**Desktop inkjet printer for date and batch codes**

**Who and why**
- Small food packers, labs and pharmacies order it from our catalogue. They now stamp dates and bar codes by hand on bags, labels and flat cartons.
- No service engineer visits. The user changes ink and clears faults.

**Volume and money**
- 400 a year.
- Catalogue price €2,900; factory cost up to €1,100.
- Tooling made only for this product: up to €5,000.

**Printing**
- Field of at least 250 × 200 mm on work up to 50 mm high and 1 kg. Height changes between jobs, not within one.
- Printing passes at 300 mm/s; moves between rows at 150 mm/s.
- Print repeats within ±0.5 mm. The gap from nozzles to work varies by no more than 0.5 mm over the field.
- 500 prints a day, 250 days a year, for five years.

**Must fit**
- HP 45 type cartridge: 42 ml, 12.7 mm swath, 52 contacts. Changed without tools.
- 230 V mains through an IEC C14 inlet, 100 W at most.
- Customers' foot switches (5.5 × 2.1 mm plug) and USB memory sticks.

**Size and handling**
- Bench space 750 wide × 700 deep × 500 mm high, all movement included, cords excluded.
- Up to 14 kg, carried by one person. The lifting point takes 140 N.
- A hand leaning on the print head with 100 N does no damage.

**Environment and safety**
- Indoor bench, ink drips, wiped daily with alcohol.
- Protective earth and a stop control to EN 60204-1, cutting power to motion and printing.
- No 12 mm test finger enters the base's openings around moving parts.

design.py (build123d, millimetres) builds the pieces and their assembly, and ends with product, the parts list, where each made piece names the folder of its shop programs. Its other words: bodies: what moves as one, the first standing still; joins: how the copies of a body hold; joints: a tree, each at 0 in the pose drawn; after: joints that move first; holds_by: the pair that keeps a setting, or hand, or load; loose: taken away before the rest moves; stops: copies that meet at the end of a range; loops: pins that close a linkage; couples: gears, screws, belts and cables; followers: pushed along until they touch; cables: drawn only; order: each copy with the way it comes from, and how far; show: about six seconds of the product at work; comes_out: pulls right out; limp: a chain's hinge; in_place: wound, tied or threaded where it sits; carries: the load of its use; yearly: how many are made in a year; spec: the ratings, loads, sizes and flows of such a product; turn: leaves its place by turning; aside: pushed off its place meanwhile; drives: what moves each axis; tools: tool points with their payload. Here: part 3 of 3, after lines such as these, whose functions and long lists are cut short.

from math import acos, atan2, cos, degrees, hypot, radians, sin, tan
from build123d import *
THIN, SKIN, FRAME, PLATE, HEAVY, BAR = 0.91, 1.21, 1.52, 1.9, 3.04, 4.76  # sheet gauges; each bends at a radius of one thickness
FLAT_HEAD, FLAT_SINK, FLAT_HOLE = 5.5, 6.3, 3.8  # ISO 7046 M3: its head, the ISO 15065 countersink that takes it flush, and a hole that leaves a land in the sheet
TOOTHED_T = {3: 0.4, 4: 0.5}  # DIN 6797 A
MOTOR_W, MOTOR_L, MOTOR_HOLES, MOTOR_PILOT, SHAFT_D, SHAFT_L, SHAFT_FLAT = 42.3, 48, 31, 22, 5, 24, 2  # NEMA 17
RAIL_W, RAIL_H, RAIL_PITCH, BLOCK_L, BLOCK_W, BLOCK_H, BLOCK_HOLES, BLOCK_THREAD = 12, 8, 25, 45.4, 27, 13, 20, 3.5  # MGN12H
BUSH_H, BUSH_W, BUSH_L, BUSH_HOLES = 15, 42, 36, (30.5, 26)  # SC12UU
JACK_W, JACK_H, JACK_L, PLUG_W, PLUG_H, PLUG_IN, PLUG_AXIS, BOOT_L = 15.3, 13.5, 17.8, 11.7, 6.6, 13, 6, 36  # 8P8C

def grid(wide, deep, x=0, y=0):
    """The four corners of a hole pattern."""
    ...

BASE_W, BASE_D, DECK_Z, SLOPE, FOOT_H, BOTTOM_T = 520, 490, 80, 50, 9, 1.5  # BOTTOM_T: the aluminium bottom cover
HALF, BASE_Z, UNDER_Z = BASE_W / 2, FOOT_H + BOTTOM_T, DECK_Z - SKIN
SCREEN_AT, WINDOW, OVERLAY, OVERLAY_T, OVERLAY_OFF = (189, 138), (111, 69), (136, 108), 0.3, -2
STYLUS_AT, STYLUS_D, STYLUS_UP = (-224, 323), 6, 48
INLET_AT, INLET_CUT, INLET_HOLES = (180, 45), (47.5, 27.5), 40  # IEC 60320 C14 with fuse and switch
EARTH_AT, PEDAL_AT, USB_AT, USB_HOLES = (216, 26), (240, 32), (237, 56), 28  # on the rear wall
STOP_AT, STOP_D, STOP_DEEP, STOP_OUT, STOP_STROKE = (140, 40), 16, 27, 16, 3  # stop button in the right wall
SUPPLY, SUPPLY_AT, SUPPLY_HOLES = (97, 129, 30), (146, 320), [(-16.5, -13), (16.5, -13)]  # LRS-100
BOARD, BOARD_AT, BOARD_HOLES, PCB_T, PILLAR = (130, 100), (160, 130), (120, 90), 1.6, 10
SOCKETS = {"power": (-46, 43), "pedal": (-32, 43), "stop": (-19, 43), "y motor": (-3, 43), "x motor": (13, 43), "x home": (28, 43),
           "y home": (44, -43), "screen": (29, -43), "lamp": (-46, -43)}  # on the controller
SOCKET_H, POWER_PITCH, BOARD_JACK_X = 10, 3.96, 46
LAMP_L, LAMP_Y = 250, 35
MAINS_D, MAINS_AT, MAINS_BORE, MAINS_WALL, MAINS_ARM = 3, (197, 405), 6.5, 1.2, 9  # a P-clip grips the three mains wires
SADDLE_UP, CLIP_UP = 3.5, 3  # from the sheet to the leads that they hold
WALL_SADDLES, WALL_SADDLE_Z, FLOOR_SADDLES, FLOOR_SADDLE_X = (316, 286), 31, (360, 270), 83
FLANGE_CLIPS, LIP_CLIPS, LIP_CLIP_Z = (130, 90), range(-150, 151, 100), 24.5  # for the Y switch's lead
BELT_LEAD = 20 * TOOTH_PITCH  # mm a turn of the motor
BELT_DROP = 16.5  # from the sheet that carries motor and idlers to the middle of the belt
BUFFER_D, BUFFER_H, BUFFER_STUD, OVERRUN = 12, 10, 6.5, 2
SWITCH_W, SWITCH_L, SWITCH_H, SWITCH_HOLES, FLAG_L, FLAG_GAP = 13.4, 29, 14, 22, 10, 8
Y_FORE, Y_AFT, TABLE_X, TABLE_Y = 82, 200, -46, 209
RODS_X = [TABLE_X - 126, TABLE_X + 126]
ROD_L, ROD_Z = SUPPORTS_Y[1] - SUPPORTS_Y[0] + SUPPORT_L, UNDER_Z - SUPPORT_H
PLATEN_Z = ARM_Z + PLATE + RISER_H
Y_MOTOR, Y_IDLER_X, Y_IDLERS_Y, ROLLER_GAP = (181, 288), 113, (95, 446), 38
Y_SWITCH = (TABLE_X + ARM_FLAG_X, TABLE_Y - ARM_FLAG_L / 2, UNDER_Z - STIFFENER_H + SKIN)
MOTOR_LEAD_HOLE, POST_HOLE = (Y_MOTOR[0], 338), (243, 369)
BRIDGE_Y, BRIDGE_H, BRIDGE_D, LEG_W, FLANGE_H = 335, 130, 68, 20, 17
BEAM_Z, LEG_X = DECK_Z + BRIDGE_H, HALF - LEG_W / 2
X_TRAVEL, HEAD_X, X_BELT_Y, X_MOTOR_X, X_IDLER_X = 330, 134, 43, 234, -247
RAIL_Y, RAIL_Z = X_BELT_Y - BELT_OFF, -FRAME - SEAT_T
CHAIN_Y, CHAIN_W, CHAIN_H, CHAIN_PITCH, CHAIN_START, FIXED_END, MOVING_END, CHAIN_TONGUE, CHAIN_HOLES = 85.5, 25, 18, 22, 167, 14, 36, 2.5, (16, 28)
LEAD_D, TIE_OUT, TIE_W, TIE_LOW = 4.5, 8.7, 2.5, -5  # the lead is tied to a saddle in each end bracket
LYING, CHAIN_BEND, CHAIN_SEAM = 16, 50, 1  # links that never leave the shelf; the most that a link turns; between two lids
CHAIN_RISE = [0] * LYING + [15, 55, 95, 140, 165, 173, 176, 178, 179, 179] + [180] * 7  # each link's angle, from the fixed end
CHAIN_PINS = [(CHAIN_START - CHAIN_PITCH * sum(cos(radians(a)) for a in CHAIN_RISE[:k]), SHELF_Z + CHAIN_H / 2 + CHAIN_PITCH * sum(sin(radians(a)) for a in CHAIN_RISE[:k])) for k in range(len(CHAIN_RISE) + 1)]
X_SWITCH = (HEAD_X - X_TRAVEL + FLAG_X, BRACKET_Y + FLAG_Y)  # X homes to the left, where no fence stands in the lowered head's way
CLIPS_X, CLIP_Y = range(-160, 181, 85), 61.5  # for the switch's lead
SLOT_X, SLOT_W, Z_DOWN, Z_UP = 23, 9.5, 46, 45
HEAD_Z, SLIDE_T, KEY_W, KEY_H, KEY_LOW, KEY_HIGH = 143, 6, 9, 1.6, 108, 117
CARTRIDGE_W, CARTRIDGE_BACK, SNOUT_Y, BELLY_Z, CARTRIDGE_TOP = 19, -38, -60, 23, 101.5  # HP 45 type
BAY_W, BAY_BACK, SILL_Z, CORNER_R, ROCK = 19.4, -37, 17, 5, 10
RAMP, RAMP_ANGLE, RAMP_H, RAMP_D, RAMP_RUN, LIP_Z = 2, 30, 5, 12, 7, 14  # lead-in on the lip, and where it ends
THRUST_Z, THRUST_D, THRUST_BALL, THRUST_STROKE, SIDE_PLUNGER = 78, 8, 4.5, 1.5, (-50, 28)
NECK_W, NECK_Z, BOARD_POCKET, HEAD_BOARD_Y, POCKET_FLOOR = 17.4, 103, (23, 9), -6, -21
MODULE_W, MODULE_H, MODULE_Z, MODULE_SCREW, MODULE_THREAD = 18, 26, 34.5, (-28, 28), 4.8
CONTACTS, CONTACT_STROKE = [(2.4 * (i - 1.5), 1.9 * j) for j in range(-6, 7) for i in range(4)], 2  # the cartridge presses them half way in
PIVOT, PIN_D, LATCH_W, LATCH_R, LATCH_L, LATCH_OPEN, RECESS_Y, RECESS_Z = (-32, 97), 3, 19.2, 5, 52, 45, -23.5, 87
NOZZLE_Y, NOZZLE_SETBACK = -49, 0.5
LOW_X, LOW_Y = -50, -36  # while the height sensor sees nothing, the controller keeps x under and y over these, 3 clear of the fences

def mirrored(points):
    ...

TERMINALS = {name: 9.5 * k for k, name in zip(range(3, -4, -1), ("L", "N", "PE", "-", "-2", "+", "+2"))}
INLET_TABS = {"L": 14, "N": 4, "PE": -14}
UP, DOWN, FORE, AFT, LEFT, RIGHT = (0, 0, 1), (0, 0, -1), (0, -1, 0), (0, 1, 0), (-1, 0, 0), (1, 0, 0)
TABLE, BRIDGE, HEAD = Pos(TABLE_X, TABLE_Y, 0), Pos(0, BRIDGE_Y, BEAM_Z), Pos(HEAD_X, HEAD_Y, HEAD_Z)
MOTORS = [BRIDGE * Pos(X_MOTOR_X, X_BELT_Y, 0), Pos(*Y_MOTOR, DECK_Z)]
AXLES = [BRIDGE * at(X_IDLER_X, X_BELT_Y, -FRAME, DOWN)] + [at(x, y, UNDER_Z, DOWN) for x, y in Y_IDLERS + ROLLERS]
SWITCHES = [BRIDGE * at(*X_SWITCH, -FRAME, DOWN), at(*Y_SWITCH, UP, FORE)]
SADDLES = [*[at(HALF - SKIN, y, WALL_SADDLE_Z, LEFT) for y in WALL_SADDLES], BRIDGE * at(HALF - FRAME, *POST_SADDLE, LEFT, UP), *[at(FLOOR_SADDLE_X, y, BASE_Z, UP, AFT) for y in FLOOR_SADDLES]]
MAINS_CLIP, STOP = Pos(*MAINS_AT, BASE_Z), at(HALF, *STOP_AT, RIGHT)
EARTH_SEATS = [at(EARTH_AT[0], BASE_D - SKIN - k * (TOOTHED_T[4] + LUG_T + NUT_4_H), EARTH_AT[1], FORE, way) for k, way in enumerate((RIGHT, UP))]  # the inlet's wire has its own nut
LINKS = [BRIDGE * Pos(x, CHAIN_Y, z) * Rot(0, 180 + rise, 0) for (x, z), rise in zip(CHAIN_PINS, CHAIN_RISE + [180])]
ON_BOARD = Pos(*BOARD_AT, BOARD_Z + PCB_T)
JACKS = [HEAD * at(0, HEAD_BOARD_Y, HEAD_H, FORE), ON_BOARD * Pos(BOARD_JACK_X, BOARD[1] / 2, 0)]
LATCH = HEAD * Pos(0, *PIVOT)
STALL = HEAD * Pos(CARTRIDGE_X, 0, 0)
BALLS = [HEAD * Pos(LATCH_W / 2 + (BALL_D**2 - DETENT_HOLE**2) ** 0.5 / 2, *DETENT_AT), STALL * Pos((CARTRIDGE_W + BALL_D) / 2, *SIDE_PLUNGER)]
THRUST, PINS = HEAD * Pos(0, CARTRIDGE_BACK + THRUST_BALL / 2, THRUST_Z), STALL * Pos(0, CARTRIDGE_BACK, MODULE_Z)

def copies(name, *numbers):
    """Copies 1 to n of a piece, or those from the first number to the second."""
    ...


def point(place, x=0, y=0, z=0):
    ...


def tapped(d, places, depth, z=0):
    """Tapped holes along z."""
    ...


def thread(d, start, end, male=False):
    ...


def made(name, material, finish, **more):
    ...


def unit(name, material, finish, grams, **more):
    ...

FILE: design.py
def standard(size, *names, finish="stainless steel"):
    return {name: {"bought": size, "finish": finish} for name in names}


def put(names, way=None, travel=30):
    step = {"put": [names] if isinstance(names, str) else names}
    return {**step, "from": way, "travel": travel} if way else step


def led(names, *moves):
    """A step whose way in has several moves, given from its place outward."""
    return {**put(names), "path": moves}


def bends(body, radius, *corners):
    """A cable's way along straight runs, with a bend of that radius at each corner."""
    spots = [Vector(c) for c in corners]
    ways = [(b - a).normalized() for a, b in zip(spots, spots[1:])]
    through = [(spots[0], ways[0])]
    for spot, before, after in zip(spots[1:], ways, ways[1:]):
        back = radius * tan(radians(before.get_angle(after)) / 2)
        through += [(spot - before * back, before), (spot + after * back, after)]
    return [[body, list(p), list(w)] for p, w in through + [(spots[-1], ways[-1])]]


def cable(d, colour, *corners):
    return {"d": d, "finish": f"{colour} rubber", "through": bends("frame", 3.3 * d, *corners)}


def down_to(socket, z, aside=0):
    """The last two corners of a cable that drops from z into a socket on the controller."""
    x, y, top = point(ON_BOARD, *SOCKETS[socket], SOCKET_H)
    return (x + aside, y, z), (x + aside, y, top)


def terminal(name, out=0):
    return (SUPPLY_AT[0] + TERMINALS[name], SUPPLY_AT[1] + SUPPLY[1] / 2 + out, BASE_Z + 13)


def inlet_tab(name, out=0):
    return (INLET_AT[0] + INLET_TABS[name], BASE_D - 34 - out, INLET_AT[1])


def earth_lug(k, out=0):
    return point(EARTH_SEATS[k], -11, 0, TOOTHED_T[4] + 10 + out)


def to_supply(name, x):
    """The last corners of a mains wire: from x through the clip to its terminal. The slack that lets the bottom cover swing open lies on the side away from the belt."""
    turn, r = radians({"N": 90, "L": 210, "PE": 330}[name]), (MAINS_BORE - MAINS_D) / 2
    _, y, z = point(MAINS_CLIP, 0, r * cos(turn), MAINS_BORE / 2 + MAINS_WALL + r * sin(turn))
    return (x, y, z), (terminal(name)[0], y, z), terminal(name)


def along_wall(z, start=338):
    """The corners of a lead's run through the saddles on the right wall."""
    return [(HALF - SKIN - SADDLE_UP, y, z) for y in (start, 268)]


def down_post(aside, hole, top):
    """The corners of a lead's way from top, through the post's saddle, to its place in the grommet."""
    x, y, z = point(SADDLES[2], z=SADDLE_UP)
    return (x, y + aside, top), (x, y + aside, z - 17), (*hole, DECK_Z + 12)


def traverse(start, end):
    """The chain's bend rolls along at half its speed."""
    steps, way = [], CHAIN_PITCH if end > start else -CHAIN_PITCH
    turn = lambda k: CHAIN_RISE[k] - CHAIN_RISE[k - 1]
    for x in range(start + way, end + way, way):
        whole, part = divmod(-x, 2 * CHAIN_PITCH)
        share = part / (2 * CHAIN_PITCH)
        links = {LINK_BODIES[k]: (1 - share) * turn(k - whole) + share * turn(k - whole - 1) - turn(k) for k in ROLLING[1:-1]}
        steps.append({"move": {"x": x, **links}, "seconds": CHAIN_PITCH / X_SPEED, "steady": True})
    return steps


X_SPEED, Y_SPEED, ROW_START = 300, 150, LOW_X // CHAIN_PITCH * CHAIN_PITCH
STEEL, ALLOY = "stainless steel 304", "aluminium 6061-T6"
MOTOR = "NEMA 17 stepper motor 42 x 48, 1.8 deg, 1.5 A, 0.45 N m"
GUIDE = "MGN12H linear guide, 420 mm rail with one block"
IDLER, ROLLER = "GT2 idler, 20 teeth, 5 mm bore, on ball bearings", "GT2 plain idler, 12 mm, 5 mm bore, on ball bearings"
PLUNGER, THRUST_PLUNGER = "press-fit spring ball plunger 4 x 5, 3 to 7 N", "spring ball plunger M8 x 16, strong, 1.5 mm stroke, 24 to 50 N, with locking patch"
CONTACT_BLOCK = "52-pin spring contact block for HP 45 type cartridges, passive, 2 mm stroke, 0.4 N a pin at 1 mm"
STOP_BUTTON = "16 mm latching mushroom stop switch, push and pull, one opening contact 24 V 5 A"
CLIP = unit("self-adhesive cable clip for 2.5 mm", "PA6", "black plastic", 0.3)
FLAT_SCREW = unit("ISO 7046 M3x8 countersunk screw", STEEL, "stainless steel", 0.5, threads=thread(3, [0, 0, (3 - FLAT_SINK) / 2], [0, 0, -8], True))
DRAW_OUT = (0, -sin(radians(ROCK)), cos(radians(ROCK)))
INTO_SLOPE = (0, sin(radians(45)), -sin(radians(45)))  # from the slope into the shell
ROLLING = range(LYING, len(CHAIN_RISE))
LINK_BODIES = ["frame"] * LYING + [f"link {k + 1}" for k in ROLLING] + ["carriage"]
LEAD_Y = BRIDGE_Y + CHAIN_Y
IN_CHAIN = [[point(BRIDGE, x, CHAIN_Y, z), (-cos(radians(a + b) / 2), 0, sin(radians(a + b) / 2))] for (x, z), a, b in zip(CHAIN_PINS, [0] + CHAIN_RISE, CHAIN_RISE + [180])]
PLUG_END = point(JACKS[1], 0, BOOT_L, PLUG_AXIS)
IN_GROMMET = {name: (POST_HOLE[0] + x, POST_HOLE[1] + y) for name, x, y in (("head", -4, -0.5), ("x motor", 2.5, 3.5), ("x home", 3.5, -4))}
HEAD_LEAD = [*bends("frame", 15, PLUG_END, (PLUG_END[0], 240, PLUG_END[2]), *along_wall(PLUG_END[2])[::-1], (*IN_GROMMET["head"], PLUG_END[2]), *down_post(-0.5, IN_GROMMET["head"], 152)[::-1],
                    (222, 396, 173), (204, LEAD_Y, IN_CHAIN[0][0][2]), IN_CHAIN[0][0])[:-1],
             *[[body, *pin] for body, pin in zip(LINK_BODIES, IN_CHAIN)],
             ["carriage", [98, LEAD_Y, IN_CHAIN[-1][0][2]], RIGHT], ["carriage", [118, LEAD_Y, 256], [0.7, 0, 1]], ["carriage", [132, 410, 303], [-0.2, -0.35, 1]],
             ["carriage", [117, 395, 336], [-0.6, -0.5, 1]], ["head", [95, 375, 369], [-0.4, -0.7, 1]], ["head", [98, 350, 387], [0.6, -1, 0]],
             ["head", [115, 330, 373], [0.8, -0.8, -1]], ["head", [129, 316, 345], [0.3, -0.3, -1]], ["head", point(JACKS[0], 0, BOOT_L, PLUG_AXIS), DOWN]]

product = {
    "name": "Desktop gantry inkjet coder",
    "yearly": 400,
    "pieces": {
        **{name: piece for name in ("Base shell", "Stiffener", "Deck strip", "Screen clamp", "Platen", "Platen spacer", "Cross arm", "Beam", "Left post", "Right post", "Cable cover", "Chain shelf", "Head bracket", "Nut bar", "Shoe")
           for piece in made(name, STEEL, "stainless steel").values()},
        **{name: piece for name in ("Belt anchor", "Belt clamp", "Idler spacer", "Rail seat", "Head slide", "Head housing") for piece in made(name, ALLOY, "aluminium").values()},
        **made("Bottom cover", "aluminium 5052-H32", "aluminium"),
        **made("Handle", "aluminium 6063-T6", "aluminium"),
        **made("Front grip", "aluminium 6063-T6", "aluminium"),
        **made("Light panel", "PET", "white plastic"),
        **made("Overlay", "PET", "#b4bce6 plastic"),
        **made("Screen pad", "foam", "black rubber"),
        **made("Latch", "acetal (POM)", "#4d8b8a plastic"),

        **made("Controller", "FR4", "green plastic"),
        **made("Head board", "FR4", "green plastic"),
        "Motor": unit(MOTOR, "steel", "black paint", 270, threads=tapped(3, grid(MOTOR_HOLES, MOTOR_HOLES), 15)),
        "Motor rotor": unit(MOTOR, "steel", "steel", 90),
        "Pulley": unit("GT2 pulley, 20 teeth, 5 mm bore", "aluminium", "aluminium", 6, threads=thread(3, [2.5, 0, 7.5], [8, 0, 7.5])),
        "Idler": unit(IDLER, "aluminium", "aluminium", 4),
        "Idler race": unit(IDLER, "steel", "steel", 2),
        "Roller": unit(ROLLER, "aluminium", "aluminium", 4),
        "Roller race": unit(ROLLER, "steel", "steel", 2),
        "X belt": unit("GT2 timing belt, 6 mm, glass cord, cut to 1002 mm", "rubber", "black rubber", 9),
        "Y belt": unit("GT2 timing belt, 6 mm, glass cord, cut to 854 mm", "rubber", "black rubber", 7),
        "Rail": unit(GUIDE, "steel", "steel", 273),
        "Rail block": unit(GUIDE, "steel", "steel", 54, threads=tapped(3, grid(BLOCK_HOLES, BLOCK_HOLES), -BLOCK_THREAD, BLOCK_H)),
        "Guide rod": unit("hardened and ground linear shaft 12 h6 x 430, both ends chamfered", "steel", "chrome", 381),
        "Rod support": unit("SK12 shaft support", "aluminium", "aluminium", 30, threads=thread(4, [-0.6, 0, 33], [-10, 0, 33])),
        "Buffer ring": unit("urethane shaft buffer ring 12 x 20 x 6", "TPU", "black rubber", 1.4),
        "Ball bushing": unit("SC12UU linear ball bushing block", "aluminium", "aluminium", 100, threads=tapped(5, grid(*BUSH_HOLES), -11)),
        "Buffer": unit("steel stop pin 12 x 10 with urethane sleeve and M4 stud", "steel", "black rubber", 6, threads=thread(4, [0, 0, 0], [0, 0, -BUFFER_STUD], True)),
        **{name: unit("nylon cable chain 13 x 17 with lids, 33 links of 22 mm, with end brackets", "PA6", "black plastic", 4.5) for name in ("Chain fixed end", "Chain link", "Chain moving end")},
        "Cartridge": unit("thermal inkjet cartridge, HP 45 type, 12.7 mm swath, 42 ml", "PP", "black plastic", 115),
        "Contact module": unit(CONTACT_BLOCK, "PBT-GF30", "black plastic", 14,
                               threads=thread(3, *[[x - MODULE_W / 2, MODULE_SCREW[0] - HEAD_BOARD_Y, MODULE_SCREW[1] - MODULE_Z] for x in (0, MODULE_THREAD)])),
        "Contact pins": unit(CONTACT_BLOCK, "brass", "brass", 1),
        "Height sensor": unit("reflective photo sensor CNY70 on a 3 mm spacer", "PC", "black plastic", 0.7),
        "Thrust plunger": unit(THRUST_PLUNGER, "steel", "stainless steel", 4, threads=thread(THRUST_D, [0, 0, 0], [0, 0, BAY_BACK - POCKET_FLOOR], True)),
        "Thrust ball": unit(THRUST_PLUNGER, "steel", "stainless steel", 0.4),
        "Plunger": unit(PLUNGER, "steel", "stainless steel", 0.3),
        "Plunger ball": unit(PLUNGER, "steel", "stainless steel", 0.1),
        "Lead jack": unit("8P8C jack, Amphenol 54602", "PBT-GF30", "grey plastic", 3),
        "Lead plug": unit("8P8C latching plug with boot", "PC", "#f2cf1d plastic", 4),
        "Screen": unit("5 inch serial touch screen with USB host, 5 V 2 W, 3.3 V logic", "glass", "#5b5d63 plastic", 140),
        "Power supply": unit("enclosed power supply LRS-100-24, 230 V to 24 V 4.5 A, with terminal cover", "aluminium", "aluminium", 340, threads=tapped(3, SUPPLY_HOLES, 5)),
        "Mains inlet": unit("IEC C14 inlet 250 V 10 A with two-pole switch and T2A fuse", "PA6", "black plastic", 30),
        "USB socket": unit("panel USB A socket with lead", "PVC", "black plastic", 15, threads=[t for k in (-1, 1) for t in thread(3, [k * USB_HOLES / 2, 0, 0], [k * USB_HOLES / 2, -7, 0])]),
        "Earth lug": unit("M4 ring terminal, bent", "copper", "zinc steel", 1),
        "Toothed washer": unit("DIN 6797 A toothed lock washer M4", "steel", "zinc steel", 0.1),
        "Supply washer": unit("DIN 6797 A toothed lock washer M3", "steel", "zinc steel", 0.05),
        "Spring washer": unit("DIN 127 B spring lock washer M3", "steel", "stainless steel", 0.1),
        "Cable tie": unit("nylon cable tie 2.5 mm, trimmed", "PA6", "black plastic", 0.1),
        **dict.fromkeys(("Cable clip", "Flange clip", "Lip clip"), CLIP),
        "Cable saddle": unit("self-adhesive flat cable clamp, 20 mm", "PA6", "black plastic", 1),
        "Mains clip": unit("nylon P-clip 6.5 mm", "PA6", "white plastic", 0.6),
        "Stop switch": unit(STOP_BUTTON, "PA6", "black plastic", 9, threads=thread(STOP_D, [0, 0, 0], [0, 0, -12], True)),
        "Stop knob": unit(STOP_BUTTON, "PC", "#c0281e plastic", 4),
        "Stop nut": unit("panel nut M16 x 1", "PA6", "black plastic", 0.5, threads=tapped(STOP_D, [(0, 0)], 3)),
        "Home switch": unit("slot photo sensor 5 V, NPN, 6 mm gap, with lead", "PBT-GF30", "black plastic", 5, threads=tapped(3, mirrored([(SWITCH_HOLES / 2, 0)]), 5.5)),
        "Power connector": unit("JST VH 2-way header and plug, 10 A", "PA6", "white plastic", 2),
        "Two-way connector": unit("JST XH 2-way header and plug, 3 A", "PA6", "white plastic", 0.6),
        "Three-way connector": unit("JST XH 3-way header and plug, 3 A", "PA6", "white plastic", 0.8),
        "Four-way connector": unit("JST XH 4-way header and plug, 3 A", "PA6", "white plastic", 1),
        "Lamp strip": unit("self-adhesive LED strip 24 V 2 W, 250 mm", "PVC", "white plastic", 8),
        "Grommet": unit("rubber grommet, 13 mm hole, 6 mm bore", "rubber", "black rubber", 1.5),
        "Post grommet": unit("rubber grommet, 20 mm hole, 15 mm bore", "rubber", "black rubber", 2),
        "Stylus": unit("touch screen stylus 6 x 100 with clip", "ABS", "black plastic", 3),
        "Foot": unit("rubber foot 17 x 9 with steel washer", "rubber", "black rubber", 3),
        "Pillar": unit("hexagon pillar M3 x 10, female", "brass", "brass", 2, threads=tapped(3, [(0, 0)], PILLAR)),
        "Platen screw": FLAT_SCREW,
        "Shoe screw": FLAT_SCREW,
        "Flush screw": FLAT_SCREW,
        **standard("ISO7380 M3x5", "Pillar screw", "Supply screw"),  # the supply takes 3 mm of screw at most, hence its rings
        **standard("ISO7380 M3x6", "Bottom screw", "Strip screw", "Screen screw", "Controller screw", "USB screw", "Switch screw", "Corner screw", "Cover screw", "Shelf screw", "Chain screw", "Head board screw",
                   "Spacer screw", "Clip screw"),
        **standard("ISO7380 M3x8", "Inlet screw", "Belt screw"),
        **standard("ISO7380 M3x10", "Anchor screw"),
        **standard("ISO4762 M3x12", "Block screw"),
        **standard("ISO4762 M3x35", "Tie screw"),
        **standard("ISO7380 M4x10", "Foot screw", "Grip screw"),
        **standard("ISO7380 M4x6", "Bridge screw"),
        **standard("ISO7380 M5x10", "Bushing screw"),
        **standard("ISO7380 M5x16", "Support screw"),
        **standard("ISO7380 M5x30", "Tension screw"),
        **standard("ISO4762 M3x6", "Motor screw"),
        **standard("ISO4762 M3x8", "Seat screw", "Rail screw"),
        **standard("ISO4762 M3x10", "Module screw"),
        **standard("ISO4762 M4x14", "Clamp screw"),
        **standard("ISO4762 M4x20", "Pinch screw"),
        **standard("ISO10642 M3x12", "Slide screw"),
        **standard("ISO10642 M4x16", "Handle screw"),
        **standard("ISO4026 M3x6", "Set screw"),
        **standard("ISO4032 M3", "Seat nut"),
        **standard("ISO4032 M4", "Earth nut"),
        **standard("ISO7040 M5", "Idler nut", "Support nut"),
        **standard("ISO4035 M8x1", "Pedal nut"),
        **standard("ISO7089 M3", "Supply ring"),
        **standard("ISO7089 M4", "Clamp washer"),
        **standard("ISO2338 3x30", "Latch pin"),
        **standard("ISO2338 4x6", "Guide dowel"),
        **standard("CLINCH M3", "Bottom nut", "Strip nut", "Inlet nut", "Anchor nut", "Corner nut", "Cover nut", "Shelf nut", "Chain nut", "Spacer nut", "Platen nut", "Clip nut"),
        **standard("CLINCH M4", "Foot nut", "Bridge nut"),
        **standard("STANDOFF M3x10", "Screen standoff"),
        **standard("STUD M3x8", "Seat stud"),
        **standard("STUD M4x12", "Earth stud"),
        **standard("STUD M5x30", "Idler stud"),
        **standard("JACK 5.5x2.1", "Pedal socket"),
    },
    "bodies": {
        "frame": ["Base shell-1"],
        "platen": ["Platen-1", "Cross arm-1", "Belt anchor-2", "Belt clamp-2", *copies("Belt screw", 5, 8), *copies("Ball bushing", 4), *copies("Bushing screw", 16), *copies("Anchor nut", 4),
                   *copies("Anchor screw", 4), *copies("Platen spacer", 2), *copies("Spacer nut", 4), *copies("Platen nut", 6), *copies("Spacer screw", 4), *copies("Platen screw", 6)],
        "carriage": ["Head bracket-1", "Rail block-1", "Belt anchor-1", "Belt clamp-1", *copies("Belt screw", 4), *copies("Block screw", 4), *copies("Spring washer", 9, 12),
                     *copies("Guide dowel", 2), *copies("Chain screw", 3, 4), "Chain moving end-1", "Cable tie-2"],
        **{LINK_BODIES[k]: [f"Chain link-{k + 1}"] for k in ROLLING},
        "head": ["Head housing-1", "Head slide-1", "Nut bar-1", "Head board-1", "Contact module-1", "Module screw-1", "Lead jack-1", "Lead plug-1", "Shoe-1", "Latch pin-1", *copies("Plunger", 2),
                 "Thrust plunger-1", "Height sensor-1", *copies("Clamp washer", 2), *copies("Clamp screw", 2), *copies("Slide screw", 4), *copies("Head board screw", 2), *copies("Shoe screw", 2)],
        "latch": ["Latch-1"],
        "detent": ["Plunger ball-1"],
        "side ball": ["Plunger ball-2"],
        "thrust ball": ["Thrust ball-1"],
        "contacts": ["Contact pins-1"],
        "stop": ["Stop knob-1"],
        "cartridge": ["Cartridge-1"],
        "stylus": ["Stylus-1"],
        **{f"{axis} rotor": [f"Motor rotor-{k}", f"Pulley-{k}", f"Set screw-{k}"] for k, axis in ((1, "x"), (2, "y"))},
        **{wheel.lower(): [wheel] for wheel in copies("Idler", 3) + copies("Roller", 2)},
    },
    # screws without a lock washer or lock nut on pulleys, rail, platen and head are set with medium threadlocker, which is not listed as a join
    "joins": [
        *[[name, "Base shell-1", "weld"] for name in copies("Stiffener", 2)],  # spot welds
        *[[name, "Base shell-1", "press"] for name in copies("Bottom nut", 8) + copies("Foot nut", 4) + copies("Strip nut", 4) + copies("Bridge nut", 4) + copies("Inlet nut", 2)
          + copies("Screen standoff", 4) + copies("Idler stud", 2, 4) + ["Earth stud-1"]],
        *[[name, "Base shell-1", "snap"] for name in copies("Grommet", 2) + ["Post grommet-1"]],
        *[[name, "Left post-1", "press"] for name in copies("Corner nut", 4) + ["Shelf nut-1"]],
        *[[name, "Right post-1", "press"] for name in copies("Corner nut", 5, 8) + copies("Cover nut", 2) + ["Shelf nut-2"]],
        *[[name, "Chain shelf-1", "press"] for name in copies("Chain nut", 2)],
        *[[name, "Beam-1", "glue"] for name in copies("Cable clip", len(CLIPS_X))],
        *[[name, "Stiffener-1", "glue"] for name in copies("Flange clip", len(FLANGE_CLIPS))],
        *[[name, "Base shell-1", "glue"] for name in copies("Lip clip", len(LIP_CLIPS)) + copies("Cable saddle", 2)],
        ["Cable saddle-3", "Right post-1", "glue"], *[[name, "Bottom cover-1", "glue"] for name in copies("Cable saddle", 4, 5)], ["Clip nut-1", "Bottom cover-1", "press"],
        ["Cable tie-1", "Chain fixed end-1", "tie"], ["Cable tie-2", "Chain moving end-1", "tie"],
        *[[f"Guide rod-{(k + 1) // 2}", f"Rod support-{k}", "clamp"] for k in range(1, 5)],
        *[[f"Buffer ring-{k}", f"Guide rod-{(k + 1) // 2}", "press"] for k in range(1, 5)],
        *[[name, "Cross arm-1", "press"] for name in copies("Anchor nut", 4)],
        *[[name, f"Platen spacer-{k}", "press"] for k in (1, 2) for name in copies("Spacer nut", 2 * k - 1, 2 * k) + copies("Platen nut", 3 * k - 2, 3 * k)],
        *[[name, "Head bracket-1", "press"] for name in copies("Guide dowel", 2)],
        *[[name, "Controller-1", "solder"] for name in ["Lead jack-2"] + copies("Power connector", 2) + copies("Two-way connector", 2) + copies("Three-way connector", 2) + copies("Four-way connector", 3)],
        *[[name, "Head board-1", "solder"] for name in ("Lead jack-1", "Contact module-1", "Height sensor-1")],
        ["Lead plug-1", "Lead jack-1", "snap"], ["Lead plug-2", "Lead jack-2", "snap"],
        *[[name, "Beam-1", "press"] for name in ["Idler stud-1"] + copies("Seat stud", 4)], *[[name, "Head housing-1", "press"] for name in ["Latch pin-1"] + copies("Plunger", 2)],
        ["Light panel-1", "Base shell-1", "glue"], ["Overlay-1", "Base shell-1", "glue"], ["Screen pad-1", "Screen clamp-1", "glue"], ["Lamp strip-1", "Bottom cover-1", "glue"],  # adhesive tape
    ],
    "joints": [
        {"name": "y", "type": "slide", "on": "frame", "moves": "platen", "at": [RODS_X[1], TABLE_Y, ROD_Z], "axis": AFT, "range": [-Y_FORE - OVERRUN, Y_AFT + OVERRUN]},
        {"name": "x", "type": "slide", "on": "frame", "moves": "carriage", "at": point(BRIDGE, HEAD_X, RAIL_Y, RAIL_Z - RAIL_H / 2), "axis": RIGHT, "range": [-X_TRAVEL - OVERRUN, OVERRUN]},
        # set by hand, once for a job, with the carriage over the platen; the height sensor tells the controller when the head is lower than the fences
        {"name": "z", "type": "slide", "on": "carriage", "moves": "head", "at": point(HEAD, 0, SLIDE_T, KEY_LOW), "axis": UP, "range": [-Z_DOWN, Z_UP], "after": {"x": LOW_X},
         "holds_by": ["Nut bar-1", "Head bracket-1"]},
        # past centre when shut; the ball holds it open
        {"name": "latch", "type": "hinge", "on": "head", "moves": "latch", "at": point(LATCH), "axis": LEFT, "range": [0, LATCH_OPEN], "holds_by": ["Plunger ball-1", "Latch-1"]},
        {"name": "detent", "type": "slide", "on": "head", "moves": "detent", "at": point(BALLS[0]), "axis": LEFT, "range": [-0.8, 0.2]},
        # with the latch open it rocks forward off its contacts, and is then drawn out by hand
        {"name": "cartridge", "type": "turn-slide", "on": "head", "moves": "cartridge", "at": point(STALL, 0, SNOUT_Y, LIP_Z), "axis": DRAW_OUT, "about": RIGHT, "range": {"slide": [0, 130], "turn": [-0.4, ROCK]},
         "comes_out": True, "holds_by": "hand", "after": {"latch": LATCH_OPEN, "cartridge.turn": ROCK}},
        {"name": "side ball", "type": "slide", "on": "head", "moves": "side ball", "at": point(BALLS[1]), "axis": LEFT, "range": [-0.5, 0.5]},
        {"name": "thrust ball", "type": "slide", "on": "head", "moves": "thrust ball", "at": point(THRUST), "axis": FORE, "range": [end + CARTRIDGE_BACK - BAY_BACK for end in (0, THRUST_STROKE)]},
        {"name": "contacts", "type": "slide", "on": "head", "moves": "contacts", "at": point(PINS), "axis": FORE, "range": [-CONTACT_STROKE / 2, CONTACT_STROKE / 2]},
        {"name": "stop", "type": "slide", "on": "frame", "moves": "stop", "at": point(STOP), "axis": LEFT, "range": [0, STOP_STROKE], "holds_by": ["Stop knob-1", "Stop switch-1"]},
        {"name": "stylus", "type": "turn-slide", "on": "frame", "moves": "stylus", "at": [*STYLUS_AT, DECK_Z], "axis": UP, "range": [0, 60], "loose": True},
        *[{"name": f"{axis} rotor", "type": "hinge", "on": "frame", "moves": f"{axis} rotor", "at": point(place), "axis": UP} for axis, place in zip("xy", MOTORS)],
        *[{"name": wheel.lower(), "type": "hinge", "on": "frame", "moves": wheel.lower(), "at": point(axle, z=BELT_DROP), "axis": UP} for wheel, axle in zip(copies("Idler", 3) + copies("Roller", 2), AXLES)],
        *[{"name": LINK_BODIES[k], "type": "hinge", "on": LINK_BODIES[k - 1], "moves": LINK_BODIES[k], "at": point(LINKS[k]), "axis": AFT, "limp": True,
           "range": [end + CHAIN_RISE[k - 1] - CHAIN_RISE[k] for end in (0, CHAIN_BEND)]} for k in ROLLING],
    ],
    "stops": [
        *[{"joint": "x", "at": end, "between": ["Rail block-1", buffer]} for end, buffer in zip((-X_TRAVEL - OVERRUN, OVERRUN), copies("Buffer", 2))],
        *[{"joint": "y", "at": end, "between": [f"Ball bushing-{k}", f"Buffer ring-{k}"]} for end, k in ((-Y_FORE - OVERRUN, 3), (Y_AFT + OVERRUN, 4))],
        *[{"joint": "z", "at": end, "between": ["Head slide-1", "Head bracket-1"]} for end in (-Z_DOWN, Z_UP)],
        {"joint": "latch", "at": 0, "between": ["Latch-1", "Cartridge-1"]}, {"joint": "latch", "at": LATCH_OPEN, "between": ["Latch-1", "Head housing-1"]},
    ],
    "couples": [
        {"follows": "x rotor", "drive": "x", "ratio": 360 / BELT_LEAD, "between": ["Pulley-1", "Belt clamp-1"], "belt": "X belt-1"},
        {"follows": "idler-1", "drive": "x rotor", "between": ["Idler-1", "Pulley-1"], "belt": "X belt-1"},
        {"follows": "y rotor", "drive": "y", "ratio": -360 / BELT_LEAD, "between": ["Pulley-2", "Belt clamp-2"], "belt": "Y belt-1"},
        *[{"follows": wheel.lower(), "drive": "y rotor", "between": [wheel, "Pulley-2"], "belt": "Y belt-1"} for wheel in copies("Idler", 2, 3)],
        *[{"follows": wheel.lower(), "drive": "y rotor", "between": [wheel, "Pulley-2"], "belt": "Y belt-1", "crossed": True} for wheel in copies("Roller", 2)],
    ],
    "followers": [{"joint": "detent", "between": ["Plunger ball-1", "Latch-1"], "toward": 1}, {"joint": "cartridge.turn", "between": ["Cartridge-1", "Latch-1"], "toward": 1},
                  *[{"joint": joint, "between": [name, "Cartridge-1"], "toward": 1} for joint, name in (("side ball", "Plunger ball-2"), ("thrust ball", "Thrust ball-1"), ("contacts", "Contact pins-1"))]],
    "loops": [{"between": LINK_BODIES[-2:], "at": point(LINKS[-1]), "axis": AFT}],
    # 0.45 N m holding on a pitch radius of 6.37 gives 70 N; 45 N are left at speed
    "drives": [{"joint": "x", "by": ["Motor-1", "Motor rotor-1"], "rated": 45, "peak": 70, "speed": X_SPEED, "brake": False},
               {"joint": "y", "by": ["Motor-2", "Motor rotor-2"], "rated": 45, "peak": 70, "speed": Y_SPEED, "brake": False}],
    "tools": [{"on": "Platen-1", "at": [TABLE_X, TABLE_Y, PLATEN_Z + PLATE], "payload_kg": 1},
              {"on": "Shoe-1", "at": point(HEAD, 0, NOZZLE_Y, -PLATE), "payload_kg": 0}],
    "carries": [{"on": ["Platen-1"], "newtons": 10}],
    # Rails: 230 V 0.5 A from the inlet (fuse, two-pole switch) to the supply, in double-insulated wires; 24 V 4.5 A from the supply to J1 (3 A fuse);
    #        5 V 2 A from U1 for logic, screen and sensors; 3.3 V from U6; behind the stop button 24 V for the drivers, and 12 V 2 A from U2 for firing.
    # X motor: TMC5160 module A2 (3 A rms, 1 W of loss at the 1.5 A rms that it is set to), J2, four cores down the right post.   Y motor: A3, alike, J3, four cores through the deck.
    # X home: J4, along the beam and down the right post.   Y home: J5, along the front lip.   Screen: J6.   Pedal: J7.   Lamp: J8.
    # Head: J9, the yellow lead in the chain; the head board switches the nozzles, and sends the height sensor's signal back. No signal counts as a low head.
    # Stop: the latching button's contact on J10 opens the 24 V of both drivers and the head, and the processor reads that. No brakes, encoders or fans.
    "cables": [
        {"d": LEAD_D, "finish": "#f2cf1d plastic", "through": HEAD_LEAD},
        cable(3.5, "black", point(MOTORS[0], 0, MOTOR_W / 2 + 7, 4.5), (X_MOTOR_X, 422, BEAM_Z + 4.5), (X_MOTOR_X, 422, 169), (X_MOTOR_X, 394, 169), *down_post(6, IN_GROMMET["x motor"], 155),
              (*IN_GROMMET["x motor"], 32.3), *along_wall(32.3), (173, 200, 44), *down_to("x motor", 44)),
        cable(3.5, "black", point(MOTORS[1], 0, MOTOR_W / 2 + 4, 8), (Y_MOTOR[0], Y_MOTOR[1] + MOTOR_W / 2 + 4, 102), (*MOTOR_LEAD_HOLE, 102), (*MOTOR_LEAD_HOLE, 44), (205, 338, 44), (228, 338, 36),
              *along_wall(36), (157, 205, 48), *down_to("y motor", 48)),
        cable(2.5, "grey", point(SWITCHES[0], SWITCH_L / 2, 0, CLIP_UP), *[point(BRIDGE, x, y, -FRAME - CLIP_UP) for x, y in ((-188, X_SWITCH[1]), (-174, CLIP_Y), (195, CLIP_Y))],
              (222, 393, 190), *down_post(-6, IN_GROMMET["x home"], 170), (*IN_GROMMET["x home"], 39.5), *along_wall(39.5), (188, 200, 52), *down_to("x home", 52)),
        cable(2.5, "grey", point(SWITCHES[1], SWITCH_L / 2, 0, CLIP_UP), (Y_SWITCH[0], 62, Y_SWITCH[2] + CLIP_UP), *[(x, SKIN + CLIP_UP, LIP_CLIP_Z) for x in (Y_SWITCH[0], 204)], (204, 50, 41), *down_to("y home", 41)),
        cable(3, "grey", (SCREEN_AT[0], SCREEN_AT[1] - 25, 66), (SCREEN_AT[0], 68, 66), (238, 68, 66), (238, 87, 44), *down_to("screen", 44)),
        cable(3.5, "black", (SCREEN_AT[0], SCREEN_AT[1] + 25, 66), (SCREEN_AT[0], 185, 66), (222, 215, USB_AT[1]), (222, 410, USB_AT[1]), (USB_AT[0], 440, USB_AT[1]), (USB_AT[0], BASE_D - SKIN - 28, USB_AT[1])),
        cable(2.5, "grey", (PEDAL_AT[0], BASE_D - 13, PEDAL_AT[1]), (PEDAL_AT[0], 455, PEDAL_AT[1]), *along_wall(23, 430), (200, 235, 14), (128, 228, 14), (128, 195, 42), *down_to("pedal", 42)),
        *[cable(1.5, colour, (LAMP_L / 2, LAMP_Y - pin, BASE_Z + 1.5), (140 + pin, LAMP_Y - pin, BASE_Z + 1.5), (135 + pin, 65, 41), *down_to("lamp", 41, pin)) for colour, pin in (("red", -1.25), ("black", 1.25))],
        *[cable(2, colour, terminal(name), terminal(name, out), *[(FLOOR_SADDLE_X - pin, y, BASE_Z + SADDLE_UP) for y in (terminal(name, out)[1], turn)], (114 + pin, 192, 41), *down_to("power", 41, pin))
          for colour, name, out, turn, pin in (("red", "+2", 12, 225, -POWER_PITCH / 2), ("black", "-2", 17, 240, POWER_PITCH / 2))],
        *[cable(2, "red", (HALF - STOP_DEEP, STOP_AT[0] + pin, STOP_AT[1]), (141 + pin, STOP_AT[0] + pin, STOP_AT[1]), *down_to("stop", STOP_AT[1], pin)) for pin in (-POWER_PITCH / 2, POWER_PITCH / 2)],
        *[cable(MAINS_D, colour, inlet_tab(name), inlet_tab(name, out), (x, 410, 43), *to_supply(name, x)) for colour, name, out, x in (("brown", "L", 14, 224), ("blue", "N", 22, 218))],
        cable(MAINS_D, "green", inlet_tab("PE"), inlet_tab("PE", 18), earth_lug(0, 36), earth_lug(0)),
        cable(MAINS_D, "green", earth_lug(1), earth_lug(1, 18), (232, 440, 17), *to_supply("PE", 232)),  # the longest, so that it parts last
    ],
    "order": [
        put("Base shell-1"),
        led("Stiffener-1", (0, 0, -90)), led("Stiffener-2", (-10, 0, 0), (0, 0, -90)),
        put(copies("Strip nut", 4), DOWN, 80),
        led(copies("Bridge nut", 2), (0, 0, -40), (40, 0, 0), (0, 0, -40)), led(copies("Bridge nut", 3, 4), (0, 0, -40), (-40, 0, 0), (0, 0, -40)),
        led(copies("Bottom nut", 4) + copies("Foot nut", 2), (0, 0, 5), (30, 0, 0), (0, 0, -20)), led(copies("Bottom nut", 5, 8) + copies("Foot nut", 3, 4), (0, 0, 5), (-30, 0, 0), (0, 0, -20)),
        led(copies("Inlet nut", 2), (0, -10, 0), (0, 0, -70)),
        put(copies("Screen standoff", 4) + copies("Idler stud", 2, 4), UP, 40),
        put("Earth stud-1", AFT),
        led("Light panel-1", (0, 10, -10), (0, 0, -80)),
        put("Front grip-1", FORE, 40), put(copies("Grip screw", 2), INTO_SLOPE),
        put(copies("Grommet", 2) + ["Post grommet-1"], UP),
        put("Mains inlet-1", AFT, 50), put(copies("Inlet screw", 2), AFT),
        put("Pedal socket-1", AFT), led("Pedal nut-1", (0, -20, 0), (-30, 0, 0), (0, 0, -40)),
        *[led(f"{name}-{k}", (0, -20, 0), (0, 0, -40)) for k in (1, 2) for name in ("Toothed washer", "Earth lug", "Earth nut")],
        led(copies("Cable saddle", 2), (-40, 0, 0), (0, 0, -50)), led(copies("Lip clip", len(LIP_CLIPS)), (0, 10, 0), (0, 0, -30)),
        led("USB socket-1", (2, 0, 0), (0, -270, 0), (-50, 0, 0), (0, 0, -60)), put(copies("USB screw", 2), AFT),
        led("Screen-1", (0, 0, -40), (-40, 0, 0), (0, 0, -50)),
        {"group": "screen clamp", "steps": [put("Screen clamp-1"), put("Screen pad-1", UP)]},
        led("@screen clamp", (0, 0, -35), (-40, 0, 0), (0, 0, -50)),
        put(copies("Screen screw", 4), DOWN), put("Overlay-1", UP),
        put(["Stop switch-1", "Stop knob-1"], RIGHT, 40), led("Stop nut-1", (-45, 0, 0), (0, 0, -50)),
        put("Tension screw-1", UP, 40), put(copies("Idler spacer", 2, 5), DOWN, 80),
        *[put([f"{wheel}-{k}", f"{wheel} race-{k}"], DOWN, 70) for wheel, k in (("Idler", 2), ("Idler", 3), ("Roller", 1), ("Roller", 2))],
        put(copies("Idler nut", 2, 5), DOWN, 60),
        # each belt clamp is screwed loosely to its anchor beforehand, and tightened on the belt through the access holes
        *[{"group": f"{axis} anchor", "steps": [put(f"Belt anchor-{k}"), put(f"Belt clamp-{k}", way), put(copies("Belt screw", 4 * k - 3, 4 * k), way)]} for axis, k, way in (("x", 1, AFT), ("y", 2, RIGHT))],
        {"group": "y carriage", "steps": [
            put("Cross arm-1"), put(copies("Anchor nut", 4), UP), put("@y anchor", DOWN), put(copies("Anchor screw", 4), DOWN),
            put(copies("Ball bushing", 4), DOWN), put(copies("Bushing screw", 16), UP), put(copies("Guide rod", 2), AFT, 230),
            put(["Buffer ring-1", "Buffer ring-3"], FORE), put(["Buffer ring-2", "Buffer ring-4"], AFT), put(["Rod support-1", "Rod support-3"], FORE), put(["Rod support-2", "Rod support-4"], AFT),
            put(copies("Pinch screw", 4), RIGHT)]},
        led("@y carriage", (0, 0, -5), (8, 0, 0), (0, 0, -95)), put(copies("Support screw", 8), UP),
        *[led(copies("Support nut", k, k + 1) + copies("Support nut", k + 4, k + 5), (0, 0, -10), (0, inward, 0), (0, 0, -70)) for k, inward in ((1, 20), (3, -20))],
        led("Home switch-2", (0, -40, 0), (14.5, 0, 0), (0, 0, -70)), put(copies("Switch screw", 2), DOWN),
        led(copies("Flange clip", len(FLANGE_CLIPS)), (0, 0, 5), (14.5, 0, 0), (0, 0, -70)),
        *[{"group": f"spacer {k}", "steps": [put(f"Platen spacer-{k}"), put(copies("Spacer nut", 2 * k - 1, 2 * k), UP), put(copies("Platen nut", 3 * k - 2, 3 * k), DOWN)]} for k in (1, 2)],
        led("@spacer 1", (15, 0, 0), (0, 0, 30)), led("@spacer 2", (-15, 0, 0), (0, 0, 30)), put(copies("Spacer screw", 4), DOWN),
        {"group": "y motor", "steps": [put(["Motor-2", "Motor rotor-2"]), put(copies("Tie screw", 5, 8), UP, 50), put("Pulley-2", DOWN), put("Set screw-2", RIGHT)]},
        put("@y motor", UP, 40), put(copies("Spring washer", 5, 8), DOWN), put(copies("Motor screw", 5, 8), DOWN),
        {"put": ["Y belt-1"], "in_place": "wound"},
        led("Deck strip-1", (0, 0, 5), (0, 200, 0), (0, 0, 60)), put(copies("Strip screw", 4), UP),
        put("Platen-1", UP), put(copies("Platen screw", 6), UP),
        {"group": "x motor", "steps": [put(["Motor-1", "Motor rotor-1"]), put(copies("Tie screw", 4), UP, 50), put("Pulley-1", DOWN), put("Set screw-1", RIGHT)]},
        {"group": "left post", "steps": [put("Left post-1"), put(["Corner nut-1", "Corner nut-3"], AFT, 10), put(["Corner nut-2", "Corner nut-4", "Shelf nut-1"], FORE, 10)]},
        {"group": "right post", "steps": [put("Right post-1"), put(["Corner nut-5", "Corner nut-7", *copies("Cover nut", 2)], AFT, 10), put(["Corner nut-6", "Corner nut-8", "Shelf nut-2"], FORE, 10),
                                          put("Cable saddle-3", LEFT)]},
        {"group": "bracket", "steps": [put("Head bracket-1"), put(copies("Guide dowel", 2), FORE, 15)]},
        {"group": "shelf", "steps": [put("Chain shelf-1"), put(copies("Chain nut", 2), DOWN, 20)]},
        {"group": "bridge", "steps": [
            put("Beam-1"), put(["Idler stud-1", *copies("Seat stud", 4)], UP, 40), put("Rail seat-1", DOWN, 140), put(copies("Seat screw", 3), UP), put(copies("Seat nut", 4), DOWN),
            put("Handle-1", UP), put(copies("Handle screw", 2), DOWN),
            put(["Rail-1", "Rail block-1"], DOWN, 140), put(copies("Rail screw", 7) + ["Rail screw-9"], DOWN),
            {**put("Rail screw-8", DOWN), "aside": {"Rail block-1": [-60, 0, 0]}}, put(copies("Buffer", 2), DOWN),
            put("Home switch-1", DOWN), put(copies("Flush screw", 2), UP), put(copies("Cable clip", len(CLIPS_X)), DOWN),
            put("@x motor", UP, 40), put(copies("Spring washer", 4), DOWN), put(copies("Motor screw", 4), DOWN),
            put("Idler spacer-1", DOWN, 40), put(["Idler-1", "Idler race-1"], DOWN), put("Idler nut-1", DOWN),
            # the belt is clamped while the anchor is held on the block: the bracket's flag and chain arm then cover the clamp's screws. The motor's slots tension it afterwards
            put("@x anchor", DOWN), {"put": ["X belt-1"], "in_place": "wound"}, put("@bracket", DOWN, 150), put(copies("Spring washer", 9, 12), DOWN), put(copies("Block screw", 4), DOWN),
            put("@left post", LEFT, 50), put("@right post", RIGHT, 50), put(copies("Corner screw", 8)[::2], FORE), put(copies("Corner screw", 8)[1::2], AFT)]},
        put("@bridge", UP, 60), put(copies("Bridge screw", 4), UP),
        led("Cable cover-1", (-33, 0, 0), (0, 160, 0)), put(copies("Cover screw", 2), FORE),
        put("@shelf", AFT, 50), put(copies("Shelf screw", 2), AFT, 10),
        {"group": "chain", "steps": [put("Chain fixed end-1"), *[{"put": [name], "in_place": "opened"} for name in copies("Chain link", len(CHAIN_RISE)) + ["Chain moving end-1"]]]},
        put("@chain", AFT, 50), put(copies("Chain screw", 4), UP, 20), {"put": copies("Cable tie", 2), "in_place": "tied"},
        {"group": "head board", "steps": [put("Head board-1"), put("Lead jack-1", FORE), put(["Contact module-1", "Contact pins-1"], FORE), put("Height sensor-1", AFT)]},
        {"group": "head", "steps": [
            put("Head housing-1"), put(["Thrust plunger-1", "Thrust ball-1"], AFT, 50), put("@head board", AFT, 50), put(copies("Head board screw", 2), AFT), put("Module screw-1", LEFT),
            put("Head slide-1", AFT), put(copies("Slide screw", 4), AFT), put("Shoe-1", DOWN), put(copies("Shoe screw", 2), DOWN),
            {**put("Cartridge-1", DRAW_OUT, 140), "turn": {"at": point(STALL, 0, SNOUT_Y, LIP_Z), "axis": RIGHT, "angle": ROCK}},
            put("Latch-1", UP, 50), put("Latch pin-1", RIGHT, 40), *[put([f"Plunger-{k}", f"Plunger ball-{k}"], RIGHT) for k in (1, 2)]]},
        put("@head", FORE, 40), put("Nut bar-1", UP, 80), put(copies("Clamp washer", 2), FORE), put(copies("Clamp screw", 2), FORE), put("Lead plug-1", UP, 60),
        {"group": "controller", "steps": [put("Controller-1"), put([*copies("Power connector", 2), "Lead jack-2", *copies("Two-way connector", 2), *copies("Three-way connector", 2), *copies("Four-way connector", 3)], UP)]},
        {"group": "bottom", "steps": [
            put("Bottom cover-1"), put("Clip nut-1", DOWN), put(["Power supply-1", "Lamp strip-1", "Mains clip-1", *copies("Cable saddle", 4, 5), *copies("Pillar", 4)], UP),
            put("Clip screw-1", UP), put(copies("Supply washer", 2), DOWN), put(copies("Supply ring", 2), DOWN),
            put(copies("Supply screw", 2) + copies("Pillar screw", 4), DOWN),
            put("@controller", UP), put(copies("Controller screw", 4), UP), put("Lead plug-2", AFT, 20)]},
        put("@bottom", DOWN, 50), put(copies("Bottom screw", 8), DOWN), put(copies("Foot", 4), DOWN), put(copies("Foot screw", 4), DOWN),
        put("Stylus-1", UP, 60),
    ],
    "show": [{"light": True, "seconds": 0.2}, {"move": {"y": -Y_FORE}, "seconds": 0.6}, {"move": {"y": LOW_Y}, "seconds": 0.4}, *traverse(0, ROW_START), {"move": {"z": -Z_DOWN}, "seconds": 0.6},
             *traverse(ROW_START, -X_TRAVEL), {"move": {"y": 60}, "seconds": 0.7}, *traverse(-X_TRAVEL, ROW_START), {"move": {"y": 156}, "seconds": 0.7},
             *traverse(ROW_START, -X_TRAVEL), {"move": {"y": 0}, "seconds": 1.1}],
    "spec": {"grams": 13300, "size": [BASE_W, BASE_D + 18, None], "volts": 230, "watts": 100,  # the front grip stands out by 18
             # its own weight, a hand on the head, and the stalled belt's pull, which the other idler balances but which stands here alone
             "loads": [{"on": "Handle-1", "newtons": 140, "way": UP}, {"on": "Head housing-1", "newtons": 100, "way": DOWN}, {"on": "Idler race-2", "newtons": 140, "way": AFT}]},
}
